**Kick-off: tie-rod air cylinder, 1 1/2 in bore, 3 in stroke**

Our fluid-power dealers need a double-acting tie-rod air cylinder with a rear pivot mount. Their customers build and repair air-driven machines, and they replace cylinders of any make on the same brackets. We plan 1,000 a year.

**Duty**
- 1 1/2 in bore, 3 in stroke, 5/8 in rod.
- Supply is filtered shop air, 100 psi working and 250 psi at most.
- It moves 40 kg along its axis at 100 psi, in any attitude. The bare rod reaches 500 mm/s. The machine guides the load, and buyers fit speed controls.
- Indoors, 5 to 60 °C, with dust and oil mist.
- Mass 1.6 kg at most.

**Interchange sizes, from the front face**
- Ends 50.8 mm square. The rear mount's screws are 1/4-28 on a 36.3 mm square.
- Round pilot in front, 28.6 mm diameter, 15.9 mm long, plain outside.
- Rod shoulder 25.4 mm in front when retracted, with a 7/16-20 male thread 19 mm long.
- Two 1/4 NPT ports on one side, 23.8 and 155.6 mm behind the face.
- Pivot pin 187.3 mm behind the face, square to the ports. The pin is 1/2 in. The machine's eye is 3/4 in wide, with parallel sides and an end radius of up to 5/8 in.
- The cylinder swings 45° each way. Brackets leave 15 mm behind the pin's centre.

**Service**
- Dealers stock one barrel and several mounts, so a mount must come off without disturbing the air chamber's clamping.
- The rod seal must be changeable with the barrel still clamped.

We have our own turning, milling, grinding, honing, assembly and leak testing. Regular suppliers cover castings, forgings, extrusions, wire goods, mouldings, heat treatment, plating, seals and fasteners.

**Design reasoning**

**1. Loads come from the bore**

The piston area is π/4 × 38.1² = 1,140 mm², and 942 mm² on the rod side. At 100 psi (0.69 MPa) that gives 787 N push and 650 N pull. Lifting 40 kg takes 392 N, so both directions have margin after about a tenth is lost to seal drag. At 250 psi (1.72 MPa) the push is 1,961 N and the pull 1,621 N. These size the structure.

**2. Closing the barrel inside the tie-rod pattern**

The 36.3 mm square puts each tie rod 25.7 mm from the axis. A 44.45 mm tube then clears the 5.8 mm rods by 0.56 mm. Sinking the tube into a groove in each end block fails, because the 6.6 mm rod holes start 0.16 mm outside the tube. Instead, each block has a 38.0 mm pilot, 4 mm long, inside the tube. An O-ring round the pilot seals in the bore, with 1.4 mm of radial room for its 1.78 mm cord.

The tube is 6063-T6. Pressure alone stresses its 3.15 mm wall to only 1.72 × 38.15 / (2 × 3.15) = 10 MPa. Clamping governs: 7 N m on a 1/4-28 thread gives 7,000 / (0.2 × 6.35) = 5.5 kN a rod, 22 kN in all, against 1,961 N of parting force. On the 325 mm² tube end that is 68 MPa. A 1.5 mm wall would leave 105 mm² and 209 MPa, above the alloy's yield of about 170. With pressure and heat added, each tie rod's 23.5 mm² thread carries at most (5,500 + 490 + 1,500) / 23.5 = 319 MPa, against about 500 for drawn C45.

Both blocks are 6061-T6. They hold about 133 cm³ of metal, so steel would add some 0.68 kg and break the mass limit.

**3. A mount that leaves the barrel clamped**

A pivot made in one with the cap means a different barrel for each mount. Longer tie rods with nuts behind the mount would release the tube whenever the mount came off. The mount's screws must also share the tie rods' centres.

I use a long sleeve nut on each tie rod, sunk in the cap and tapped right through. The rod enters 9 mm from the front, and the mount's screw enters from behind, stopping 3 mm short of it. Each nut is locked at the end of its rod's thread, so the pair drives into the head like a bolt.

The nuts stand 2.3 mm out of the cap and enter 2 mm counterbores in the clevis, which locate it. Its plate stays 0.3 mm off the cap. The screws' preload therefore closes through the nuts alone and never reaches the tie rods. A screw's thread grips its nut at a 3 mm radius, the clevis at about 4.5 mm, so the screw comes loose first. Four lengths set that gap, each held to ±0.05 mm, which leaves 0.1 to 0.5 mm.

**4. Room for the eye behind the cap**

The pin is 19.05 mm behind the cap, so a 15.9 mm eye comes within 3.2 mm of it. The plate's outer face is 9.5 mm behind the cap, so a pocket between the ears gives the eye 0.4 mm of clearance. This leaves a 2.5 mm floor, with full-thickness strips 5.5 mm wide on both sides.

At 250 psi each ear loads the plate with 980 N, 3.4 mm inside the screw line. The two strips alone take it at 980 × 3.4 / (2 × 5.5 × 9.2² / 6) = 21 MPa. Ductile iron, which yields at about 250 MPa, carries this easily and casts close to shape.

**5. A gland that comes out forwards**

A bearing bored directly in the head would mean opening the barrel to reach the seal. A separate cast iron bushing screws in from the front and carries the rod seal and wiper. Its pilot must be plain outside, so a 3/4 in hexagon socket in the nose drives it. A hollow key fits over the rod.

The seals sit outboard, so the 21 mm of bearing behind them keeps its grease. Behind the rod's wrench flats a 20° ramp rises from a 15.1 mm neck, so the seal's lips clear the flats' corners.

**6. Piston, stops and starting**

The piston length is what remains: 104.8 − 2 × 4 − 76.2 = 20.6 mm. It holds two U-cups, each open to its own chamber, with a nylon wear band between them. The band keeps the aluminium piston off the aluminium bore.

The piston stops on the pilots through a 31 mm hub on each face, which keeps the thin outer lands clear. A hub seated tight could leave air only the 24 mm relief to act on. On the rod side that is 254 mm² × 0.69 = 175 N, less than the 392 N load. A slot across each pilot leads air past the hub to the rim. At worst only the hub's 267 mm² of contact is then without air, which leaves (942 − 267) × 0.69 = 466 N to start the load. Seal drag of 65 N cuts this to 401 N against 392 N, which is too close. A wider relief or slot must shrink the contact before release.

I leave out cushions, because buyers fit speed controls. The price is a landing limit: my estimate is 90 mm/s with the full 40 kg, still to be tested.

**7. Rod**

The rod is C45, hardened, ground and chromed. Its weakest section is the 9.4 mm thread relief at the piston. The pull and the piston's 14 N m preload give at most (1,621 + 6,300) / 69.4 = 114 MPa, against a yield of over 300. At full extension the shoulder is 110 mm ahead of the bushing's middle, and the wear band only 44 mm behind it. A side load on the rod end is therefore multiplied about 2.5 times at the band.

**Making 1,000 a year**

- Head and cap: milled from bar and anodised. The head's bushing seat is bored in the same set-up as its tube pilot. The taper port threads are cut on the lathe.
- Tube: turned and bored in one chucking, honed, hard anodised and polished. Its mouths open to 39.1 mm so that seals enter uncut.
- Tie rods: drawn C45 wire with rolled threads, blackened.
- Sleeve nuts and bushing: turned, then their sockets broached over a relief that gives chip room.
- Piston rod: turned and milled, then hardened, ground, chromed and polished between the shoulders.
- Piston: turned, with grooves, rod seat and thread in one chucking.
- Clevis: sand cast with drafted ears. The back, edges, gap, seats and pin holes are machined.
- Bought: clevis screws, rod nut, U-cups, wiper, wear band, O-rings and label.

There are no cables. Hoses, valve and speed controls belong to the machine.

**Assembly and service**

1. Fit the rod seal, wiper and O-ring to the bushing.
2. Screw the piston to the rod with anaerobic adhesive, 14 N m. Add the band and cups.
3. Lock each sleeve nut on its tie rod.
4. Screw the bushing into the head, 25 N m. Fit the head's O-ring and the tube.
5. Ease the rod and piston in from the rear, with a sleeve over the rod thread.
6. Fit the cap, with its O-ring on, and the ports in line. Tighten the tie rods crosswise to 7 N m on a flat plate.
7. Fit the clevis and tighten its screws crosswise to 9.5 N m. A 0.05 mm feeler must pass under the plate.
8. Test for leaks, then add the rod nut and label.

To change the rod seal, first prop the load, because up to 40 kg may be hanging on the air. Then vent both chambers, remove the load and nut, and unscrew the bushing over the rod.

**Check against the brief**

| Target | Verdict |
|---|---|
| Bore, stroke, rod | Met: 38.1, 76.2 and 15.9 mm |
| 40 kg at 100 psi | Met in motion: 392 N against 650 N pull before drag. Starting from the front stop stays open, with as little as 466 N before drag and 401 N after it: the hub's contact must shrink, then be tested |
| 500 mm/s, bare rod | To be tested; the 10.2 mm port drilling sees about 7 m/s |
| 250 psi | To be tested; the metal stays within yield, but the seals need a leak test |
| 5 to 60 °C, dust, oil mist | To be tested; heat adds an estimated 6 kN of clamping, giving 86 MPa on the tube ends |
| 1.6 kg | Estimated 1.35 kg, to be weighed |
| Interchange sizes | Met: ends 50.8 mm, mount screws 1/4-28 on 36.3 mm, pilot 28.6 × 15.9 mm, shoulder at 25.4 mm, thread 7/16-20 × 19 mm, 1/4 NPT ports at 23.8 and 155.6 mm, pin at 187.3 mm |
| 45° swing | Met; the pocket's nearest corner is 16.6 mm from the eye's centreline, against a 15.9 mm half-width |
| 15 mm behind the pin | Met; 13.4 mm at the screw heads at 45° |
| Mount off, barrel clamped | Met with the clevis; other mounts need the same counterbores and aren't in the model yet |
| Rod seal with barrel clamped | Met, with a hollow key |

Weak spots are the start from the front stop, the uncushioned landing, the low tolerance of side load, and the special key.

design.py (build123d, millimetres) builds the pieces and their assembly, and ends with product, the parts list, where each made piece names the folder of its shop programs. Its other words: bodies: what moves as one, the first standing still; joins: how the copies of a body hold; joints: a tree, each at 0 in the pose drawn; flexible: thin and springy; stops: copies that meet at the end of a range; order: each copy with the way it comes from, and how far; show: about six seconds of the product at work; part_of: the larger machine; yearly: how many are made in a year; spec: the ratings, loads, sizes and flows of such a product; drives: what moves each axis; tools: tool points with their payload; tolerances: datums, sizes and fits that matter, by piece.

FILE: design.py
"""Double-acting tie-rod air cylinder: 1 1/2 in bore, 3 in stroke, 5/8 in rod, detachable clevis, 250 psi."""

import math
from collections import namedtuple

from build123d import *


IN = 25.4
BORE = 1.5 * IN
STROKE = 3 * IN
ROD_SIZE = 5 / 8 * IN
WORKING_BAR = 6.9  # 100 psi
RATED_BAR = 17.2  # 250 psi

# Threads: major diameter, pitch and tap drill
Thread = namedtuple("Thread", "d pitch drill")
ROD_THREAD = Thread(7 / 16 * IN, IN / 20, 9.9)  # 7/16-20 UNF, NFPA small male rod end
TIE_THREAD = Thread(1 / 4 * IN, IN / 28, 5.45)  # 1/4-28 UNF
BUSH_THREAD = Thread(1 * IN, IN / 20, 24.15)  # 1-20 UNEF
EDGE = 0.4  # edge break
HOLE_LEAD = 0.3  # at the mouths of the corner holes
DRILL_POINT = 118
SEAL_LEAD = 30  # angle of the lead-ins that seals pass

# Ports: 1/4-18 NPT taper thread, ASME B1.20.1, with its gauge plane in the block's face.
# It seals by its taper, so it is drawn and cut as a helix, and not listed among the plain threads.
PORT_PITCH_D, PORT_PITCH, PORT_TAPER = 12.487, IN / 18, 1 / 16
PORT_ANGLE, PORT_FLAT = 60, 0.1  # between the flanks; width of crest and root
PORT_TOOTH = (PORT_PITCH / 2 - PORT_FLAT) / math.tan(math.radians(PORT_ANGLE / 2))
PORT_ROOT_D, PORT_CREST_D = PORT_PITCH_D + PORT_TOOTH, PORT_PITCH_D - PORT_TOOTH  # in the face
PORT_TURNS = 8  # a fitting enters 4 by hand and 3 more by wrench
PORT_MOUTH_D = 14
PORT_BORED = 12.5
PORT_DRILL, PORT_DRILLED = 10.2, 21  # through into the rod way or the pocket

# Tube
TUBE_OD = 1.75 * IN
TUBE_L = 1.125 * IN + STROKE
TUBE_COAT = 0.05  # hard anodising, which closes the bore by as much
TUBE_ID = BORE + TUBE_COAT
TUBE_LEAD = 0.8  # opens wider than the cups' free lips and the O-rings
TUBE_EDGE = 0.2  # between this and the lead-in the whole end bears on the block

# Head and cap
BLOCK = 2 * IN
HEAD_L = 1.5 * IN
CAP_L = 1 * IN
TIE_PITCH = 1.43 * IN  # NFPA square pattern
HEAD_PORT = 9 / 16 * IN  # from the tube's end
CAP_PORT = CAP_L / 2
PILOT_D, PILOT_L, PILOT_LEAD = BORE - 0.1, 4, 0.3  # centres and seals the tube, and stops the piston
AIR_RELIEF_D, AIR_RELIEF_DEPTH = 24, 0.8  # lets the air reach the piston at rest
AIR_SLOT_L, AIR_SLOT_W = 33, 5  # leads it past the piston's hub to the rim and the cup
CORD = 1.78  # 0.070 in O-rings
PILOT_GROOVE_D, PILOT_GROOVE_AT, PILOT_GROOVE_W = 35.3, 0.6, 2.3  # AS568-028, which seals in the tube's bore
HEAD_BORE = 7 / 8 * IN  # bushing seat and air way round the rod
BUSH_TAPPED, BUSH_CORED, BUSH_SEAT_LEAD = 11.5, 13.5, 1
TIE_CLEARED, TIE_TAPPED, TIE_DRILLED = 4, 20, 22.5  # a tie rod may enter 2 more or less without binding
CAP_POCKET_D, CAP_POCKET_DEPTH = 16, 19
TIE_HOLE_D = 6.6
SLEEVE_HOLE_D, SLEEVE_FLOOR = 11.3, 3

# Tie rods and sleeve nuts: each nut is locked on its rod at the thread's end, and drives it like the head of a bolt
TIE_D = 5.8  # the wire size next over the pitch diameter, for rolled threads
TIE_HEAD_END, TIE_CHAMFER = 16, 0.5  # thread in the head
TIE_NUT_END = 9  # thread in the nut: it stops the rod 3 short of the clevis screw
TIE_L = TIE_HEAD_END + TUBE_L + SLEEVE_FLOOR + TIE_NUT_END
SLEEVE_D, SLEEVE_EDGE = 11.1, 0.3
SLEEVE_PROUD = 2.3  # enters the clevis, locates it and bears on it, so that its screws don't pull on the tie rods
SLEEVE_L = CAP_L - SLEEVE_FLOOR + SLEEVE_PROUD
SLEEVE_KEY, SLEEVE_SOCKET = 7.05, 3.5  # for a 7 mm hex key
SLEEVE_PILOT_D, SLEEVE_PILOT_DEPTH = 7.1, 4.5  # chip room under the socket

# Rod bushing
NOSE_D, NOSE_L, NOSE_CHAMFER = 1.125 * IN, 5 / 8 * IN, 0.6  # NFPA pilot
BUSH_BORE = 15.9
BUSH_SPIGOT_D, BUSH_SPIGOT_L = HEAD_BORE - 0.06, 0.75 * IN
BUSH_THREAD_END = 9.5  # ends before the O-ring and the port
BUSH_RELIEF_D, BUSH_RELIEF_W = 23.6, 2
THREAD_CHAMFER = 0.9
BUSH_GROOVE_D, BUSH_GROOVE_AT, BUSH_GROOVE_W = 19.5, 14.7, 2.5  # AS568-018
NOSE_KEY, NOSE_SOCKET = 0.75 * IN + 0.1, 3.2  # in the nose's face, for a 3/4 in hex bit, or a hollow one over the rod
NOSE_PILOT_D, NOSE_PILOT_DEPTH = 19.3, 3.7  # chip room under the socket
WIPER_MOUTH_D, WIPER_LIP = 18.6, 1.5
WIPER_GROOVE_D, WIPER_GROOVE_AT, WIPER_GROOVE_W = 13 / 16 * IN, NOSE_SOCKET + WIPER_LIP, 3.15  # from the nose's face
ROD_SEAL_GROOVE_D, ROD_SEAL_GROOVE_AT = 7 / 8 * IN, 9.4

# Sliding seals
CUP_H, CUP_GROOVE_W = 1 / 8 * IN, 3.7
LIP_PRESS = 0.35  # a lip's interference, a side
BAND_W, BAND_T, BAND_GAP = 0.25 * IN, 0.062 * IN, 2.5

# Piston
PISTON_D = 1.485 * IN
PISTON_L = TUBE_L - 2 * PILOT_L - STROKE
PISTON_HUB_D, PISTON_HUB_RISE = 31, 0.4  # on both faces: it meets the stops, and the thin lands stay clear
CUP_GROOVE_D, CUP_GROOVE_AT = 1.25 * IN, 1.8
BAND_GROOVE_D, BAND_GROOVE_W = 34.86, 6.6  # room for the nylon to swell
PISTON_SEAT_D, PISTON_SEAT_DEPTH = BUSH_BORE, 2.5  # centres the piston on the rod
PISTON_HOLE_D, PISTON_HOLE_DEPTH, PISTON_HOLE_SPAN = 3.2, 3.5, 20  # for a face spanner with 3 mm pins

# Piston rod
ROD_D = ROD_SIZE - 0.045  # ground size, under the chrome
ROD_OUT = 1 * IN  # head's face to the shoulder, retracted
ROD_END_L = 0.75 * IN
ROD_STUD_L = 0.75 * IN
ROD_L = ROD_OUT + HEAD_L + PILOT_L + STROKE + PISTON_SEAT_DEPTH  # shoulder to shoulder
ROD_RELIEF_D, ROD_RELIEF_W, ROD_RELIEF_R = 9.4, 2.5, 1
ROD_NECK_D, ROD_NECK_L, ROD_RAMP = 15.1, 7.3, 20  # the seal lips clear the flats and ride up the ramp
ROD_RAMP_L = (ROD_D - ROD_NECK_D) / 2 / math.tan(math.radians(ROD_RAMP))
FLATS, FLATS_L = 0.5 * IN, 7  # for a 1/2 in spanner
NUT_FLATS, NUT_T, NUT_TURN = 11 / 16 * IN, 0.25 * IN, 35  # ASME B18.2.2 jam nut

# Clevis, for the NFPA 1/2 in pin and 3/4 in eye
PLATE_GAP = 0.3  # the plate's back is faced clear of the cap, so that the sleeve nuts are its only seat
PLATE_SEAT_DEPTH = SLEEVE_PROUD - PLATE_GAP
SEAT_BAND = 0.05  # plus or minus, on the cap's and the sleeve nut's length and on both its seats
SEAT_R = (SLEEVE_HOLE_D + TIE_HOLE_D) / 4  # where these are measured
PLATE, PLATE_T, PLATE_CORNER = 50, 3 / 8 * IN - PLATE_GAP, 1.5
PIN_AT = 0.75 * IN - PLATE_GAP
PIN_HOLE_D = 0.5 * IN + 0.03
EAR_GAP = 19.4
EAR_SPAN, EAR_FACE_DRAFT = 40, 1.5  # over both ears, at the root
EAR_W, EAR_SIDE_DRAFT = 15 / 16 * IN, 3
EAR_TIP = 31 - PLATE_GAP
EAR_CROWN_R, EAR_BLEND_R, EAR_EDGE_R = 15, 3, 0.8
EAR_ROOT_R = 1.5
EYE_R, EYE_PLAY = 5 / 8 * IN, 0.4  # the largest swing radius of NFPA eye brackets
EYE_POCKET_L, EYE_POCKET_R, EYE_POCKET_FLOOR = 39, 5.5, PIN_AT - EYE_R - EYE_PLAY
SCREW_HOLE_D = 6.8
SPOT_FACE_D, SPOT_FACE_DEPTH = 10.5, 0.8
SCREW_HEAD_D, SCREW_HEAD_H = 3 / 8 * IN, 0.25 * IN  # ASME B18.3
SCREW_L, SCREW_KEY, SCREW_SOCKET = 3 / 4 * IN, 3 / 16 * IN, 3.2

# Label
LABEL_L, LABEL_W, LABEL_T, LABEL_CORNER = 2 * IN, 1.125 * IN, 0.15, 3

# Stations along the axis; x = 0 is the head's front face
AXIS_Z = BLOCK / 2
TUBE_X = HEAD_L
CAP_X = TUBE_X + TUBE_L
CLEVIS_X = CAP_X + CAP_L + PLATE_GAP
PISTON_X = CAP_X - PILOT_L - PISTON_L
TIP_X = -ROD_OUT - ROD_END_L
TIE_PLACES = [(a * TIE_PITCH / 2, b * TIE_PITCH / 2) for a, b in ((1, 1), (-1, 1), (-1, -1), (1, -1))]

UP = (Align.CENTER, Align.CENTER, Align.MIN)
DOWN = (Align.CENTER, Align.CENTER, Align.MAX)


def tan(degrees):
    return math.tan(math.radians(degrees))


def point_length(d, angle=DRILL_POINT):
    return d / 2 / tan(angle / 2)


def half_section(*points):
    """A sketch through (diameter, z) points, to revolve about Z."""
    with BuildSketch(Plane.XZ) as section:
        with BuildLine():
            Polyline([(d / 2, z) for d, z in points], close=True)
        make_face()
    return section.sketch


def groove(d0, d1, z, width):
    """The section of a groove between two diameters."""
    return half_section((d0, z), (d1, z), (d1, z + width), (d0, z + width))


def rims(part, d, *heights):
    """The circular edges of diameter d at the given heights."""
    circles = part.edges().filter_by(GeomType.CIRCLE)
    return [e for e in circles if abs(2 * e.radius - d) < 1e-3 and any(abs(e.arc_center.Z - z) < 1e-3 for z in heights)]


def on_taper(d, depth):
    """What a diameter of the port's thread has narrowed to at this depth."""
    return d - PORT_TAPER * depth


def port_core():
    """The port's countersink and taper bore, as (diameter, z) points."""
    sink = (PORT_MOUTH_D - PORT_CREST_D) / (2 - PORT_TAPER)
    return [(PORT_MOUTH_D, 0), (on_taper(PORT_CREST_D, sink), -sink), (on_taper(PORT_CREST_D, PORT_BORED), -PORT_BORED)]


def pipe_port():
    """What drill, boring bar and threading tool take out below z = 0."""
    depth = PORT_TURNS * PORT_PITCH
    root, flank = on_taper(PORT_ROOT_D, depth), PORT_TOOTH + PORT_FLAT / 2  # the flank runs just past the crest
    half_width = PORT_FLAT / 2 + flank * tan(PORT_ANGLE / 2)
    side = [(root, PORT_FLAT / 2), (root - 2 * flank, half_width), (PORT_DRILL - PORT_TOOTH, half_width)]
    with BuildPart() as hole:
        with BuildLine() as path:
            Helix(PORT_PITCH, depth + PORT_PITCH, root / 2, center=(0, 0, -depth), cone_angle=math.degrees(math.atan(PORT_TAPER / 2)))
        sweep(half_section(*[(d, z - depth) for d, z in side], *[(d, -z - depth) for d, z in reversed(side)]), path.line, is_frenet=True)
        revolve(half_section((0, 0), *port_core(), (PORT_DRILL, -PORT_BORED), (PORT_DRILL, -PORT_DRILLED),
                             (0, -PORT_DRILLED - point_length(PORT_DRILL))), Axis.Z)
    return hole.part


def tie_rod_hole():
    """What countersink, drills and tap take out of the head below z = 0."""
    with BuildPart() as hole:
        revolve(half_section((0, 0), (TIE_HOLE_D + 2 * HOLE_LEAD, 0), (TIE_HOLE_D, -HOLE_LEAD), (TIE_HOLE_D, -TIE_CLEARED),
                             (TIE_THREAD.d, -TIE_CLEARED), (TIE_THREAD.d, -TIE_TAPPED), (TIE_THREAD.drill, -TIE_TAPPED),
                             (TIE_THREAD.drill, -TIE_DRILLED), (0, -TIE_DRILLED - point_length(TIE_THREAD.drill))), Axis.Z)
    return hole.part


def end_block(length, port_at):
    """What head and cap share. The tube bears on z = 0, and the port faces -Y."""
    with BuildPart() as block:
        Box(BLOCK, BLOCK, length, align=DOWN)
        chamfer(block.edges().filter_by(Axis.Z), EDGE)
        chamfer(block.edges().filter_by(Plane.XY), EDGE)
        Cylinder(PILOT_D / 2, PILOT_L, align=UP)
        chamfer(rims(block, PILOT_D, PILOT_L), PILOT_LEAD)
        revolve(groove(PILOT_GROOVE_D, TUBE_OD, PILOT_GROOVE_AT, PILOT_GROOVE_W), Axis.Z, mode=Mode.SUBTRACT)
        with Locations((0, 0, PILOT_L)):
            Hole(AIR_RELIEF_D / 2, AIR_RELIEF_DEPTH)
        with BuildSketch(Plane.XY.offset(PILOT_L)):
            SlotOverall(AIR_SLOT_L, AIR_SLOT_W)
        extrude(amount=-AIR_RELIEF_DEPTH, mode=Mode.SUBTRACT)
        with Locations(Plane((0, -BLOCK / 2, -port_at), x_dir=(0, 0, 1), z_dir=(0, -1, 0))):
            add(pipe_port(), mode=Mode.SUBTRACT)
    return block.part


def make_head():
    with BuildPart() as head:
        add(end_block(HEAD_L, HEAD_PORT))
        Hole(HEAD_BORE / 2)
        with Locations(Plane((0, 0, -HEAD_L), z_dir=(0, 0, -1))):
            CounterSinkHole(BUSH_THREAD.d / 2, BUSH_THREAD.d / 2 + EDGE, BUSH_TAPPED, 90)
            Hole(BUSH_THREAD.drill / 2, BUSH_CORED)
        with Locations((0, 0, BUSH_CORED - HEAD_L)):
            Cone(HEAD_BORE / 2 + BUSH_SEAT_LEAD * tan(SEAL_LEAD), HEAD_BORE / 2, BUSH_SEAT_LEAD, align=UP, mode=Mode.SUBTRACT)
        with Locations(*TIE_PLACES):
            add(tie_rod_hole(), mode=Mode.SUBTRACT)
    return head.part


def make_cap():
    with BuildPart() as cap:
        add(end_block(CAP_L, CAP_PORT))
        Hole(CAP_POCKET_D / 2, CAP_POCKET_DEPTH)
        with Locations(*TIE_PLACES):
            CounterSinkHole(TIE_HOLE_D / 2, TIE_HOLE_D / 2 + HOLE_LEAD, CAP_L, 90)
        with Locations(Plane((0, 0, -CAP_L), z_dir=(0, 0, -1))), Locations(*TIE_PLACES):
            CounterSinkHole(SLEEVE_HOLE_D / 2, SLEEVE_HOLE_D / 2 + HOLE_LEAD, CAP_L - SLEEVE_FLOOR, 90)
    return cap.part


def make_tube():
    mouth = TUBE_ID + 2 * TUBE_LEAD * tan(SEAL_LEAD)
    with BuildPart() as tube:
        revolve(half_section((mouth, 0), (TUBE_OD, 0), (TUBE_OD, TUBE_L), (mouth, TUBE_L),
                             (TUBE_ID, TUBE_L - TUBE_LEAD), (TUBE_ID, TUBE_LEAD)), Axis.Z)
        chamfer(rims(tube, TUBE_OD, 0, TUBE_L), TUBE_EDGE)
    return tube.part


def make_tie_rod():
    """The end at z = 0 goes into the head."""
    with BuildPart() as rod:
        Cylinder(TIE_D / 2, TIE_L, align=UP)
        Cylinder(TIE_THREAD.d / 2, TIE_HEAD_END, align=UP)
        with Locations((0, 0, TIE_L)):
            Cylinder(TIE_THREAD.d / 2, TIE_NUT_END, align=DOWN)
        chamfer(rims(rod, TIE_THREAD.d, 0, TIE_L), TIE_CHAMFER)
    return rod.part


def make_sleeve_nut():
    """Tapped through: the tie rod enters at z = 0, the clevis screw through the socket."""
    with BuildPart() as nut:
        Cylinder(SLEEVE_D / 2, SLEEVE_L, align=UP)
        Hole(TIE_THREAD.d / 2)
        chamfer(rims(nut, SLEEVE_D, 0, SLEEVE_L) + rims(nut, TIE_THREAD.d, 0), SLEEVE_EDGE)
        floor = SLEEVE_L - SLEEVE_PILOT_DEPTH
        revolve(half_section((0, SLEEVE_L), (SLEEVE_PILOT_D, SLEEVE_L), (SLEEVE_PILOT_D, floor),
                             (0, floor - point_length(SLEEVE_PILOT_D))), Axis.Z, mode=Mode.SUBTRACT)
        with BuildSketch(Plane.XY.offset(SLEEVE_L)):
            RegularPolygon(SLEEVE_KEY / 2, 6, major_radius=False)
        extrude(amount=-SLEEVE_SOCKET, mode=Mode.SUBTRACT)
    return nut.part


def make_rod_bushing():
    """The nose's shoulder bears on the head at z = 0."""
    with BuildPart() as bush:
        Cylinder(NOSE_D / 2, NOSE_L, align=DOWN)
        Cylinder(BUSH_THREAD.d / 2, BUSH_THREAD_END, align=UP)
        Cylinder(BUSH_SPIGOT_D / 2, BUSH_SPIGOT_L, align=UP)
        Hole(BUSH_BORE / 2)
        with Locations((0, 0, -NOSE_L)):
            Cylinder(WIPER_MOUTH_D / 2, WIPER_GROOVE_AT, align=UP, mode=Mode.SUBTRACT)
            Cylinder(NOSE_PILOT_D / 2, NOSE_PILOT_DEPTH, align=UP, mode=Mode.SUBTRACT)
        chamfer(rims(bush, NOSE_D, -NOSE_L), NOSE_CHAMFER)
        chamfer(rims(bush, BUSH_THREAD.d, BUSH_THREAD_END), THREAD_CHAMFER)
        chamfer(rims(bush, BUSH_SPIGOT_D, BUSH_SPIGOT_L) + rims(bush, BUSH_BORE, BUSH_SPIGOT_L) + rims(bush, NOSE_PILOT_D, -NOSE_L), EDGE)
        revolve(groove(BUSH_RELIEF_D, NOSE_D, 0, BUSH_RELIEF_W), Axis.Z, mode=Mode.SUBTRACT)
        revolve(groove(BUSH_GROOVE_D, NOSE_D, BUSH_GROOVE_AT, BUSH_GROOVE_W), Axis.Z, mode=Mode.SUBTRACT)
        revolve(groove(0, WIPER_GROOVE_D, WIPER_GROOVE_AT - NOSE_L, WIPER_GROOVE_W), Axis.Z, mode=Mode.SUBTRACT)
        revolve(groove(0, ROD_SEAL_GROOVE_D, ROD_SEAL_GROOVE_AT - NOSE_L, CUP_GROOVE_W), Axis.Z, mode=Mode.SUBTRACT)
        with BuildSketch(Plane.XY.offset(-NOSE_L)):
            RegularPolygon(NOSE_KEY / 2, 6, major_radius=False)
        extrude(amount=NOSE_SOCKET, mode=Mode.SUBTRACT)
    return bush.part


def make_piston_rod():
    """The load bears on the shoulder at z = 0, the piston on the one at z = ROD_L."""
    with BuildPart() as rod:
        revolve(half_section((0, 0), (ROD_NECK_D, 0), (ROD_NECK_D, ROD_NECK_L), (ROD_D, ROD_NECK_L + ROD_RAMP_L), (ROD_D, ROD_L), (0, ROD_L)), Axis.Z)
        Cylinder(ROD_THREAD.d / 2, ROD_END_L, align=DOWN)
        with Locations((0, 0, ROD_L)):
            Cylinder(ROD_THREAD.d / 2, ROD_STUD_L, align=UP)
        chamfer(rims(rod, ROD_THREAD.d, -ROD_END_L, ROD_L + ROD_STUD_L), THREAD_CHAMFER)
        chamfer(rims(rod, ROD_NECK_D, 0) + rims(rod, ROD_D, ROD_L), EDGE)
        with BuildSketch(Plane.XZ):
            with Locations((ROD_RELIEF_D / 2, -ROD_RELIEF_W), (ROD_RELIEF_D / 2, ROD_L)):
                RectangleRounded(ROD_D / 2, ROD_RELIEF_W, ROD_RELIEF_R, align=Align.MIN)
        revolve(axis=Axis.Z, mode=Mode.SUBTRACT)
        with BuildSketch():
            Rectangle(2 * ROD_D, 2 * ROD_D)
            Rectangle(2 * ROD_D, FLATS, mode=Mode.SUBTRACT)
        extrude(amount=FLATS_L, mode=Mode.SUBTRACT)
    return rod.part


def make_piston():
    """The rod enters at z = 0."""
    with BuildPart() as piston:
        Cylinder(PISTON_HUB_D / 2, PISTON_L, align=UP)
        with Locations((0, 0, PISTON_HUB_RISE)):
            Cylinder(PISTON_D / 2, PISTON_L - 2 * PISTON_HUB_RISE, align=UP)
        Hole(ROD_THREAD.d / 2)
        Cylinder(PISTON_SEAT_D / 2, PISTON_SEAT_DEPTH, align=UP, mode=Mode.SUBTRACT)
        chamfer(rims(piston, PISTON_D, PISTON_HUB_RISE, PISTON_L - PISTON_HUB_RISE), EDGE)
        chamfer(rims(piston, PISTON_SEAT_D, 0) + rims(piston, ROD_THREAD.d, PISTON_L), EDGE)
        revolve(groove(CUP_GROOVE_D, BORE, CUP_GROOVE_AT, CUP_GROOVE_W), Axis.Z, mode=Mode.SUBTRACT)
        revolve(groove(CUP_GROOVE_D, BORE, PISTON_L - CUP_GROOVE_AT, -CUP_GROOVE_W), Axis.Z, mode=Mode.SUBTRACT)
        revolve(groove(BAND_GROOVE_D, BORE, (PISTON_L - BAND_GROOVE_W) / 2, BAND_GROOVE_W), Axis.Z, mode=Mode.SUBTRACT)
        with Locations((0, 0, PISTON_L)), PolarLocations(PISTON_HOLE_SPAN / 2, 2):
            Hole(PISTON_HOLE_D / 2, PISTON_HOLE_DEPTH)
    return piston.part


def eared_plate(plate):
    """The plate with both ears as one drafted block, before the gap parts them."""
    rise = EAR_TIP - PLATE_T
    with BuildPart() as ears:
        with BuildSketch(Plane.YZ) as side:
            with Locations((0, PLATE_T)):
                Trapezoid(EAR_W, rise + 1, 90 - EAR_SIDE_DRAFT, align=(Align.CENTER, Align.MIN))
            with Locations((0, EAR_TIP - EAR_CROWN_R)):
                Circle(EAR_CROWN_R, mode=Mode.INTERSECT)
            fillet(side.vertices().filter_by_position(Axis.Y, PIN_AT, EAR_TIP - 1), EAR_BLEND_R)
        extrude(amount=EAR_SPAN, both=True)
        with BuildSketch(Plane.XZ):
            with Locations((0, PLATE_T)):
                Trapezoid(EAR_SPAN, rise + 1, 90 - EAR_FACE_DRAFT, align=(Align.CENTER, Align.MIN))
        extrude(amount=EAR_W, both=True, mode=Mode.INTERSECT)
        outer = ears.faces().sort_by(Axis.X)
        fillet([e for face in (outer[0], outer[-1]) for e in face.edges() if e.center().Z > PLATE_T + 1], EAR_EDGE_R)
        add(plate)
        top = ears.faces().filter_by(Plane.XY).sort_by(Axis.Z)[-1]
        fillet(top.inner_wires()[0].edges(), EAR_ROOT_R)
    return ears.part


def make_clevis():
    """The plate's back is z = 0; the floors of its counterbores are clamped to the ends of the sleeve nuts. The pin lies along X."""
    with BuildPart() as plate:
        with BuildSketch():
            RectangleRounded(PLATE, PLATE, PLATE_CORNER)
        extrude(amount=PLATE_T)
        chamfer(plate.edges().filter_by(Plane.XY), EDGE)
    with BuildPart() as clevis:
        add(eared_plate(plate.part))
        with Locations((0, 0, PLATE_T)):
            Box(EAR_GAP, PLATE, EAR_TIP, align=UP, mode=Mode.SUBTRACT)
        with BuildSketch(Plane.XY.offset(EYE_POCKET_FLOOR)):
            RectangleRounded(EAR_GAP, EYE_POCKET_L, EYE_POCKET_R)
        extrude(amount=PLATE_T, mode=Mode.SUBTRACT)
        with Locations((0, 0, PLATE_T)), Locations(*TIE_PLACES):
            Hole(SPOT_FACE_D / 2, SPOT_FACE_DEPTH)
        with Locations((0, 0, PLATE_T - SPOT_FACE_DEPTH)), Locations(*TIE_PLACES):
            CounterSinkHole(SCREW_HOLE_D / 2, SCREW_HOLE_D / 2 + HOLE_LEAD, PLATE_T, 90)
        with Locations(Plane((0, 0, 0), z_dir=(0, 0, -1))), Locations(*TIE_PLACES):
            CounterSinkHole(SLEEVE_HOLE_D / 2, SLEEVE_HOLE_D / 2 + HOLE_LEAD, PLATE_SEAT_DEPTH, 90)
        with Locations(Plane((0, 0, PIN_AT), z_dir=(1, 0, 0))):
            Hole(PIN_HOLE_D / 2)
    return clevis.part


def u_cup(inner, outer):
    """A lip seal between two diameters, its heel on z = 0 and open toward +Z."""
    mid, span = (inner + outer) / 2, (outer - inner) / 2
    heel, lips = span - 2 * LIP_PRESS, span + 2 * LIP_PRESS
    outline = [(heel, 0), (span, 0.45 * CUP_H), (lips, 0.85 * CUP_H), (0.9 * span, CUP_H), (0.6 * span, CUP_H), (0.15 * span, 0.4 * CUP_H)]
    with BuildPart() as cup:
        revolve(half_section(*[(mid + w, z) for w, z in outline], *[(mid - w, z) for w, z in reversed(outline)]), Axis.Z)
    return cup.part


def make_piston_cup():
    return u_cup(CUP_GROOVE_D, BORE)


def make_rod_seal():
    return u_cup(ROD_SIZE, ROD_SEAL_GROOVE_D)


def make_wiper():
    """Its ring fills the groove from z = 0; its lip reaches out to the floor of the nose's socket."""
    ring_d, neck_d = WIPER_GROOVE_D + LIP_PRESS, WIPER_MOUTH_D - 2 * LIP_PRESS
    with BuildPart() as wiper:
        revolve(half_section((ring_d, 0), (ring_d, WIPER_GROOVE_W), (neck_d, WIPER_GROOVE_W), (ROD_SIZE, WIPER_GROOVE_W / 4),
                             (ROD_SIZE - 2 * LIP_PRESS, -WIPER_LIP), (ROD_SIZE + 2 * LIP_PRESS, -WIPER_LIP), (neck_d, 0)), Axis.Z)
    return wiper.part


def make_wear_band():
    with BuildPart() as band:
        revolve(groove(BAND_GROOVE_D, BAND_GROOVE_D + 2 * BAND_T, -BAND_W / 2, BAND_W), Axis.Z)
        with Locations((-BAND_GROOVE_D / 2, 0, 0)):
            Box(4 * BAND_T, BAND_GAP, 2 * BAND_W, mode=Mode.SUBTRACT)
    return band.part


def o_ring(mean_d):
    with BuildPart() as ring:
        Torus(mean_d / 2, CORD / 2)
    return ring.part


def make_tube_o_ring():
    return o_ring((PILOT_GROOVE_D + TUBE_ID) / 2)


def make_bushing_o_ring():
    return o_ring((BUSH_GROOVE_D + HEAD_BORE) / 2)


def make_clevis_screw():
    with BuildPart() as screw:
        Cylinder(SCREW_HEAD_D / 2, SCREW_HEAD_H, align=UP)
        Cylinder(TIE_THREAD.d / 2, SCREW_L, align=DOWN)
        fillet(rims(screw, SCREW_HEAD_D, SCREW_HEAD_H), SCREW_HEAD_H / 8)
        chamfer(rims(screw, TIE_THREAD.d, -SCREW_L), TIE_CHAMFER)
        with BuildSketch(Plane.XY.offset(SCREW_HEAD_H)):
            RegularPolygon(SCREW_KEY / 2, 6, major_radius=False)
        extrude(amount=-SCREW_SOCKET, mode=Mode.SUBTRACT)
    return screw.part


def make_rod_nut():
    face_d, past_d = 0.96 * NUT_FLATS, 1.2 * NUT_FLATS
    drop = (past_d - face_d) / 2 * tan(30)
    with BuildPart() as nut:
        with BuildSketch():
            RegularPolygon(NUT_FLATS / 2, 6, major_radius=False)
        extrude(amount=NUT_T)
        revolve(half_section((0, 0), (face_d, 0), (past_d, drop), (past_d, NUT_T - drop), (face_d, NUT_T), (0, NUT_T)), Axis.Z, mode=Mode.INTERSECT)
        Hole(ROD_THREAD.d / 2)
    return nut.part


def make_label():
    """Wrapped on the tube, centred on -X."""
    chord = TUBE_OD * math.sin(LABEL_W / TUBE_OD)
    with BuildPart() as label:
        revolve(groove(TUBE_OD, TUBE_OD + 2 * LABEL_T, -LABEL_L / 2, LABEL_L), Axis.Z)
        with BuildSketch(Plane.YZ):
            RectangleRounded(chord, LABEL_L, LABEL_CORNER)
        extrude(amount=-TUBE_OD, mode=Mode.INTERSECT)
    return label.part


def rearward(x, y=0, z=0, turn=0):
    """On the cylinder's axis, or beside it, with the piece's +Z toward the clevis."""
    return Location((x, y, AXIS_Z + z), (0, 90, turn))


def forward(x):
    """On the cylinder's axis, with the piece's +Z toward the rod end."""
    return Location((x, 0, AXIS_Z), (0, -90, 0))


if __name__ == "__main__":
    tie_rod, sleeve_nut, clevis_screw = make_tie_rod(), make_sleeve_nut(), make_clevis_screw()
    piston_cup, tube_o_ring = make_piston_cup(), make_tube_o_ring()
    assembly = Compound(children=[
        rearward(TUBE_X) * make_head(),  # Head-1
        forward(CAP_X) * make_cap(),  # Cap-1
        rearward(TUBE_X) * make_tube(),  # Tube-1
        rearward(TUBE_X + PILOT_GROOVE_AT + PILOT_GROOVE_W / 2) * tube_o_ring,  # Tube O-ring-1
        rearward(CAP_X - PILOT_GROOVE_AT - PILOT_GROOVE_W / 2) * tube_o_ring,  # Tube O-ring-2
        *[rearward(TUBE_X - TIE_HEAD_END, y, z) * tie_rod for y, z in TIE_PLACES],  # Tie rod
        *[rearward(CAP_X + SLEEVE_FLOOR, y, z) * sleeve_nut for y, z in TIE_PLACES],  # Sleeve nut
        rearward(0) * make_rod_bushing(),  # Rod bushing-1
        rearward(BUSH_GROOVE_AT + BUSH_GROOVE_W / 2) * make_bushing_o_ring(),  # Bushing O-ring-1
        rearward(ROD_SEAL_GROOVE_AT - NOSE_L) * make_rod_seal(),  # Rod seal-1
        rearward(WIPER_GROOVE_AT - NOSE_L) * make_wiper(),  # Wiper-1
        rearward(CLEVIS_X) * make_clevis(),  # Clevis-1
        *[rearward(CLEVIS_X + PLATE_T - SPOT_FACE_DEPTH, y, z) * clevis_screw for y, z in TIE_PLACES],  # Clevis screw
        rearward(TUBE_X + TUBE_L / 2) * make_label(),  # Label-1
        rearward(-ROD_OUT) * make_piston_rod(),  # Piston rod-1
        rearward(PISTON_X) * make_piston(),  # Piston-1
        forward(PISTON_X + CUP_GROOVE_AT + CUP_GROOVE_W) * piston_cup,  # Piston cup-1
        rearward(PISTON_X + PISTON_L - CUP_GROOVE_AT - CUP_GROOVE_W) * piston_cup,  # Piston cup-2
        rearward(PISTON_X + PISTON_L / 2) * make_wear_band(),  # Wear band-1
        rearward(-ROD_OUT - NUT_T, turn=NUT_TURN) * make_rod_nut(),  # Rod nut-1
    ])


def on_z(thread, male, z0, z1, at=(0, 0)):
    return {"male": male, "d": thread.d, "pitch": thread.pitch, "from": [*at, z0], "to": [*at, z1]}


def four(name):
    return [f"{name}-{k + 1}" for k in range(len(TIE_PLACES))]


def seats(z, places=TIE_PLACES):
    """The ring faces at this height that a sleeve nut has or bears on, each held to SEAT_BAND from the piece's first datum."""
    return [{"at": [x + SEAT_R, y, z], "place": SEAT_BAND} for x, y in places]


PISTON_AREA = math.pi / 4 * BORE**2
PUSH = round(PISTON_AREA * WORKING_BAR / 10)
PUSH_AT_LIMIT = round(PISTON_AREA * RATED_BAR / 10)
HEAD_MOUTH = [TUBE_X - HEAD_PORT, 2 - BLOCK / 2, AXIS_Z]
CAP_MOUTH = [CAP_X + CAP_PORT, 2 - BLOCK / 2, AXIS_Z]
CAP_ROOM = [CAP_X - STROKE / 4, 0, AXIS_Z]
HEAD_ROOM = [TUBE_X + STROKE / 4, (BORE + ROD_SIZE) / 4, AXIS_Z]
FROM_FRONT, FROM_REAR = [-1, 0, 0], [1, 0, 0]
TIE_BOLTS = dict(zip(four("tie bolt"), zip(four("Sleeve nut"), four("Tie rod"))))
ROD_BODY = ["Piston rod-1", "Piston-1", "Piston cup-1", "Piston cup-2", "Wear band-1", "Rod nut-1"]
BARREL_BODY = ["Head-1", "Cap-1", "Tube-1", "Tube O-ring-1", "Tube O-ring-2", *four("Tie rod"), *four("Sleeve nut"), "Rod bushing-1",
               "Bushing O-ring-1", "Rod seal-1", "Wiper-1", "Clevis-1", *four("Clevis screw"), "Label-1"]

product = {
    "name": "Tie-rod air cylinder, 1 1/2 in bore x 3 in stroke, clevis mount",
    "yearly": 1000,
    "part_of": "air-driven machine",
    "pieces": {
        "Head": {"folder": "head", "material": "aluminium 6061-T6", "finish": "#30343e anodised",
                 "threads": [on_z(BUSH_THREAD, False, -HEAD_L, BUSH_TAPPED - HEAD_L),
                             *[on_z(TIE_THREAD, False, -TIE_CLEARED, -TIE_TAPPED, at) for at in TIE_PLACES]]},
        "Cap": {"folder": "cap", "material": "aluminium 6061-T6", "finish": "#30343e anodised"},
        "Tube": {"folder": "tube", "material": "aluminium 6063-T6", "finish": "#b9b0a2 anodised"},
        "Tie rod": {"folder": "tie_rod", "material": "steel C45", "finish": "blackened steel",
                    "threads": [on_z(TIE_THREAD, True, 0, TIE_HEAD_END), on_z(TIE_THREAD, True, TIE_L, TIE_L - TIE_NUT_END)]},
        "Sleeve nut": {"folder": "sleeve_nut", "material": "free-cutting steel 11SMnPb30", "finish": "blackened steel",
                       "threads": [on_z(TIE_THREAD, False, 0, SLEEVE_L - SLEEVE_PILOT_DEPTH)]},
        "Rod bushing": {"folder": "rod_bushing", "material": "cast iron", "finish": "blackened steel",  # black oxide on iron
                        "threads": [on_z(BUSH_THREAD, True, BUSH_THREAD_END, BUSH_RELIEF_W)]},
        "Piston rod": {"folder": "piston_rod", "material": "steel C45", "finish": "chrome",  # the threaded ends stay unplated
                       "threads": [on_z(ROD_THREAD, True, -ROD_END_L, -ROD_RELIEF_W), on_z(ROD_THREAD, True, ROD_L + ROD_STUD_L, ROD_L + ROD_RELIEF_W)]},
        "Piston": {"folder": "piston", "material": "aluminium 6061-T6", "finish": "aluminium",
                   "threads": [on_z(ROD_THREAD, False, PISTON_SEAT_DEPTH, PISTON_L)]},
        "Clevis": {"folder": "clevis", "material": "ductile iron", "finish": "blackened steel"},  # black oxide on iron
        "Clevis screw": {"bought": "socket head cap screw 1/4-28 UNF x 3/4, ASME B18.3", "material": "alloy steel 42CrMo4", "finish": "blackened steel",
                         "threads": [on_z(TIE_THREAD, True, 0, -SCREW_L)]},
        "Rod nut": {"bought": "hex jam nut 7/16-20 UNF, ASME B18.2.2", "material": "steel C45", "finish": "#4a3b37 oxide",
                    "threads": [on_z(ROD_THREAD, False, 0, NUT_T)]},
        "Piston cup": {"bought": "U-cup piston seal 1 1/4 x 1 1/2 x 1/8 in, NBR 80", "material": "rubber NBR", "finish": "black rubber"},
        "Rod seal": {"bought": "U-cup rod seal 5/8 x 7/8 x 1/8 in, NBR 80", "material": "rubber NBR", "finish": "black rubber"},
        "Wiper": {"bought": "rod wiper 5/8 x 13/16 in, urethane", "material": "TPU", "finish": "black rubber"},
        "Wear band": {"bought": "split wear ring 1 1/2 x 1/4 x 0.062 in, nylon", "material": "PA6", "finish": "white plastic", "flexible": True},
        "Tube O-ring": {"bought": "O-ring AS568-028, 34.65 x 1.78, NBR 70", "material": "rubber NBR", "finish": "black rubber"},
        "Bushing O-ring": {"bought": "O-ring AS568-018, 18.77 x 1.78, NBR 70", "material": "rubber NBR", "finish": "black rubber"},
        "Label": {"bought": "self-adhesive polyester label 2 x 1 1/8 in, blank", "material": "PET", "finish": "#a98c62 plastic", "flexible": True},
    },
    "tolerances": {"Cap": {"datums": [[TUBE_OD / 2, 0, 0], [0, PILOT_D / 2, PILOT_L - 2 * PILOT_LEAD], [*TIE_PLACES[0], -SLEEVE_FLOOR / 2]],
                           "features": [*seats(-SLEEVE_FLOOR), {"at": [SEAT_R, 0, -CAP_L], "place": SEAT_BAND}]},
                   "Sleeve nut": {"datums": [[SEAT_R, 0, 0]], "features": seats(SLEEVE_L, [(0, 0)])},
                   "Clevis": {"datums": [[SEAT_R, 0, 0]], "features": seats(PLATE_SEAT_DEPTH)}},
    "bodies": {"barrel": BARREL_BODY, "rod": ROD_BODY},
    # Listed as plain threads, but each sleeve nut is run to the end of its rod's thread with threadlocker; all others hold by preload
    "joins": [["Piston-1", "Piston rod-1", "glue"],  # anaerobic adhesive locks and seals the thread
              ["Label-1", "Tube-1", "glue"],
              ["Piston cup-1", "Piston-1", "snap"], ["Piston cup-2", "Piston-1", "snap"]],  # no barb: stretched into closed grooves
    # pin and eye are the machine's, so the barrel stands still here
    # The rod slides under air, and is free to spin in its round bearings; nothing drives the spin.
    "joints": [
        {"name": "stroke", "type": "turn-slide", "on": "barrel", "moves": "rod", "at": [0, 0, AXIS_Z], "axis": FROM_FRONT, "range": [0, STROKE]},
    ],
    "stops": [{"joint": "stroke.slide", "at": 0, "between": ["Piston-1", "Cap-1"]},
              {"joint": "stroke.slide", "at": STROKE, "between": ["Piston-1", "Head-1"]}],
    # Supply: shop air at 100 psi, 250 psi at most, from the machine's five-port valve. There are no electrics.
    # The cap port feeds the full piston through the pocket and extends the rod; the head port feeds the ring round the rod and retracts it.
    # Rated and peak are the push before seal drag (about a tenth); the pull is 83% of the push
    # The speed is the bare rod's. There are no cushions: the machine's throttles must land the full payload at 90 mm/s or less
    "drives": [{"joint": "stroke.slide", "by": ["Tube-1", "Piston-1"], "rated": PUSH, "peak": PUSH_AT_LIMIT, "speed": 500, "brake": False}],
    "tools": [{"on": "Piston rod-1", "at": [TIP_X, 0, AXIS_Z], "payload_kg": 40}],  # moved along the axis: half the push at 100 psi
    # Seals go in greased, folded or stretched, and not on a straight line
    # Piston: 14 N m. Bushing: 25 N m by its socket. Tie bolts: crosswise to 7 N m, with the blocks on a flat plate. Clevis screws: 9.5 N m.
    "order": [
        {"group": "gland", "steps": [
            {"put": ["Rod bushing-1"]},
            {"put": ["Rod seal-1"], "from": FROM_FRONT, "travel": 20},
            {"put": ["Wiper-1"], "from": FROM_FRONT, "travel": 15},
            {"put": ["Bushing O-ring-1"], "from": FROM_REAR, "travel": 15}]},
        {"group": "plunger", "steps": [
            {"put": ["Piston rod-1"]},
            {"put": ["Piston-1"], "from": FROM_REAR, "travel": 30},
            {"put": ["Wear band-1"], "from": FROM_REAR, "travel": 25},
            {"put": ["Piston cup-1"], "from": FROM_FRONT, "travel": 180},
            {"put": ["Piston cup-2"], "from": FROM_REAR, "travel": 15}]},
        {"group": "sealed cap", "steps": [
            {"put": ["Cap-1"]},
            {"put": ["Tube O-ring-2"], "from": FROM_FRONT, "travel": 10}]},
        *[{"group": bolt, "steps": [{"put": [rod]}, {"put": [nut], "from": FROM_REAR, "travel": 15}]} for bolt, (nut, rod) in TIE_BOLTS.items()],
        {"put": ["Head-1"]},
        {"put": ["@gland"], "from": FROM_FRONT, "travel": 30},
        {"put": ["Tube O-ring-1"], "from": FROM_REAR, "travel": 10},
        {"put": ["Tube-1"], "from": FROM_REAR, "travel": 125},
        {"put": ["@plunger"], "from": FROM_REAR, "travel": 205},
        {"put": ["@sealed cap"], "from": FROM_REAR, "travel": 25},
        *[{"put": [f"@{bolt}"], "from": FROM_REAR, "travel": 155} for bolt in TIE_BOLTS],
        {"put": ["Clevis-1"], "from": FROM_REAR, "travel": 20},
        {"put": four("Clevis screw"), "from": FROM_REAR, "travel": 35},
        {"put": ["Rod nut-1"], "from": FROM_FRONT, "travel": 25},
        {"put": ["Label-1"], "from": [0, 0, 1], "travel": 20},
    ],
    "show": [{"move": {"stroke.slide": STROKE}, "seconds": 1.5}, {"move": {"stroke.turn": 180}, "seconds": 1},
             {"move": {"stroke.slide": 0}, "seconds": 1.5}, {"move": {"stroke.slide": STROKE}, "seconds": 1},
             {"move": {"stroke.slide": 0}, "seconds": 1}],
    "spec": {
        "grams": 1350,
        "size": [CLEVIS_X + EAR_TIP - TIP_X, BLOCK, BLOCK],
        "mates": [["Head-1", "1/4 NPT"], ["Cap-1", "1/4 NPT"], ["Piston rod-1", "7/16-20"]],
        "loads": [{"in": "Tube-1", "bar": RATED_BAR},
                  {"on": "Piston rod-1", "newtons": PUSH_AT_LIMIT, "way": FROM_REAR, "at": [TIP_X, 0, AXIS_Z]}],
        "flows": [{"of": "air", "bar": RATED_BAR, "in": CAP_MOUTH, "out": CAP_ROOM, "open": {"stroke.slide": STROKE / 2}, "bore": 8},
                  {"of": "air", "bar": RATED_BAR, "in": HEAD_MOUTH, "out": HEAD_ROOM, "open": {"stroke.slide": STROKE / 2}, "bore": 2.5}],
    },
}
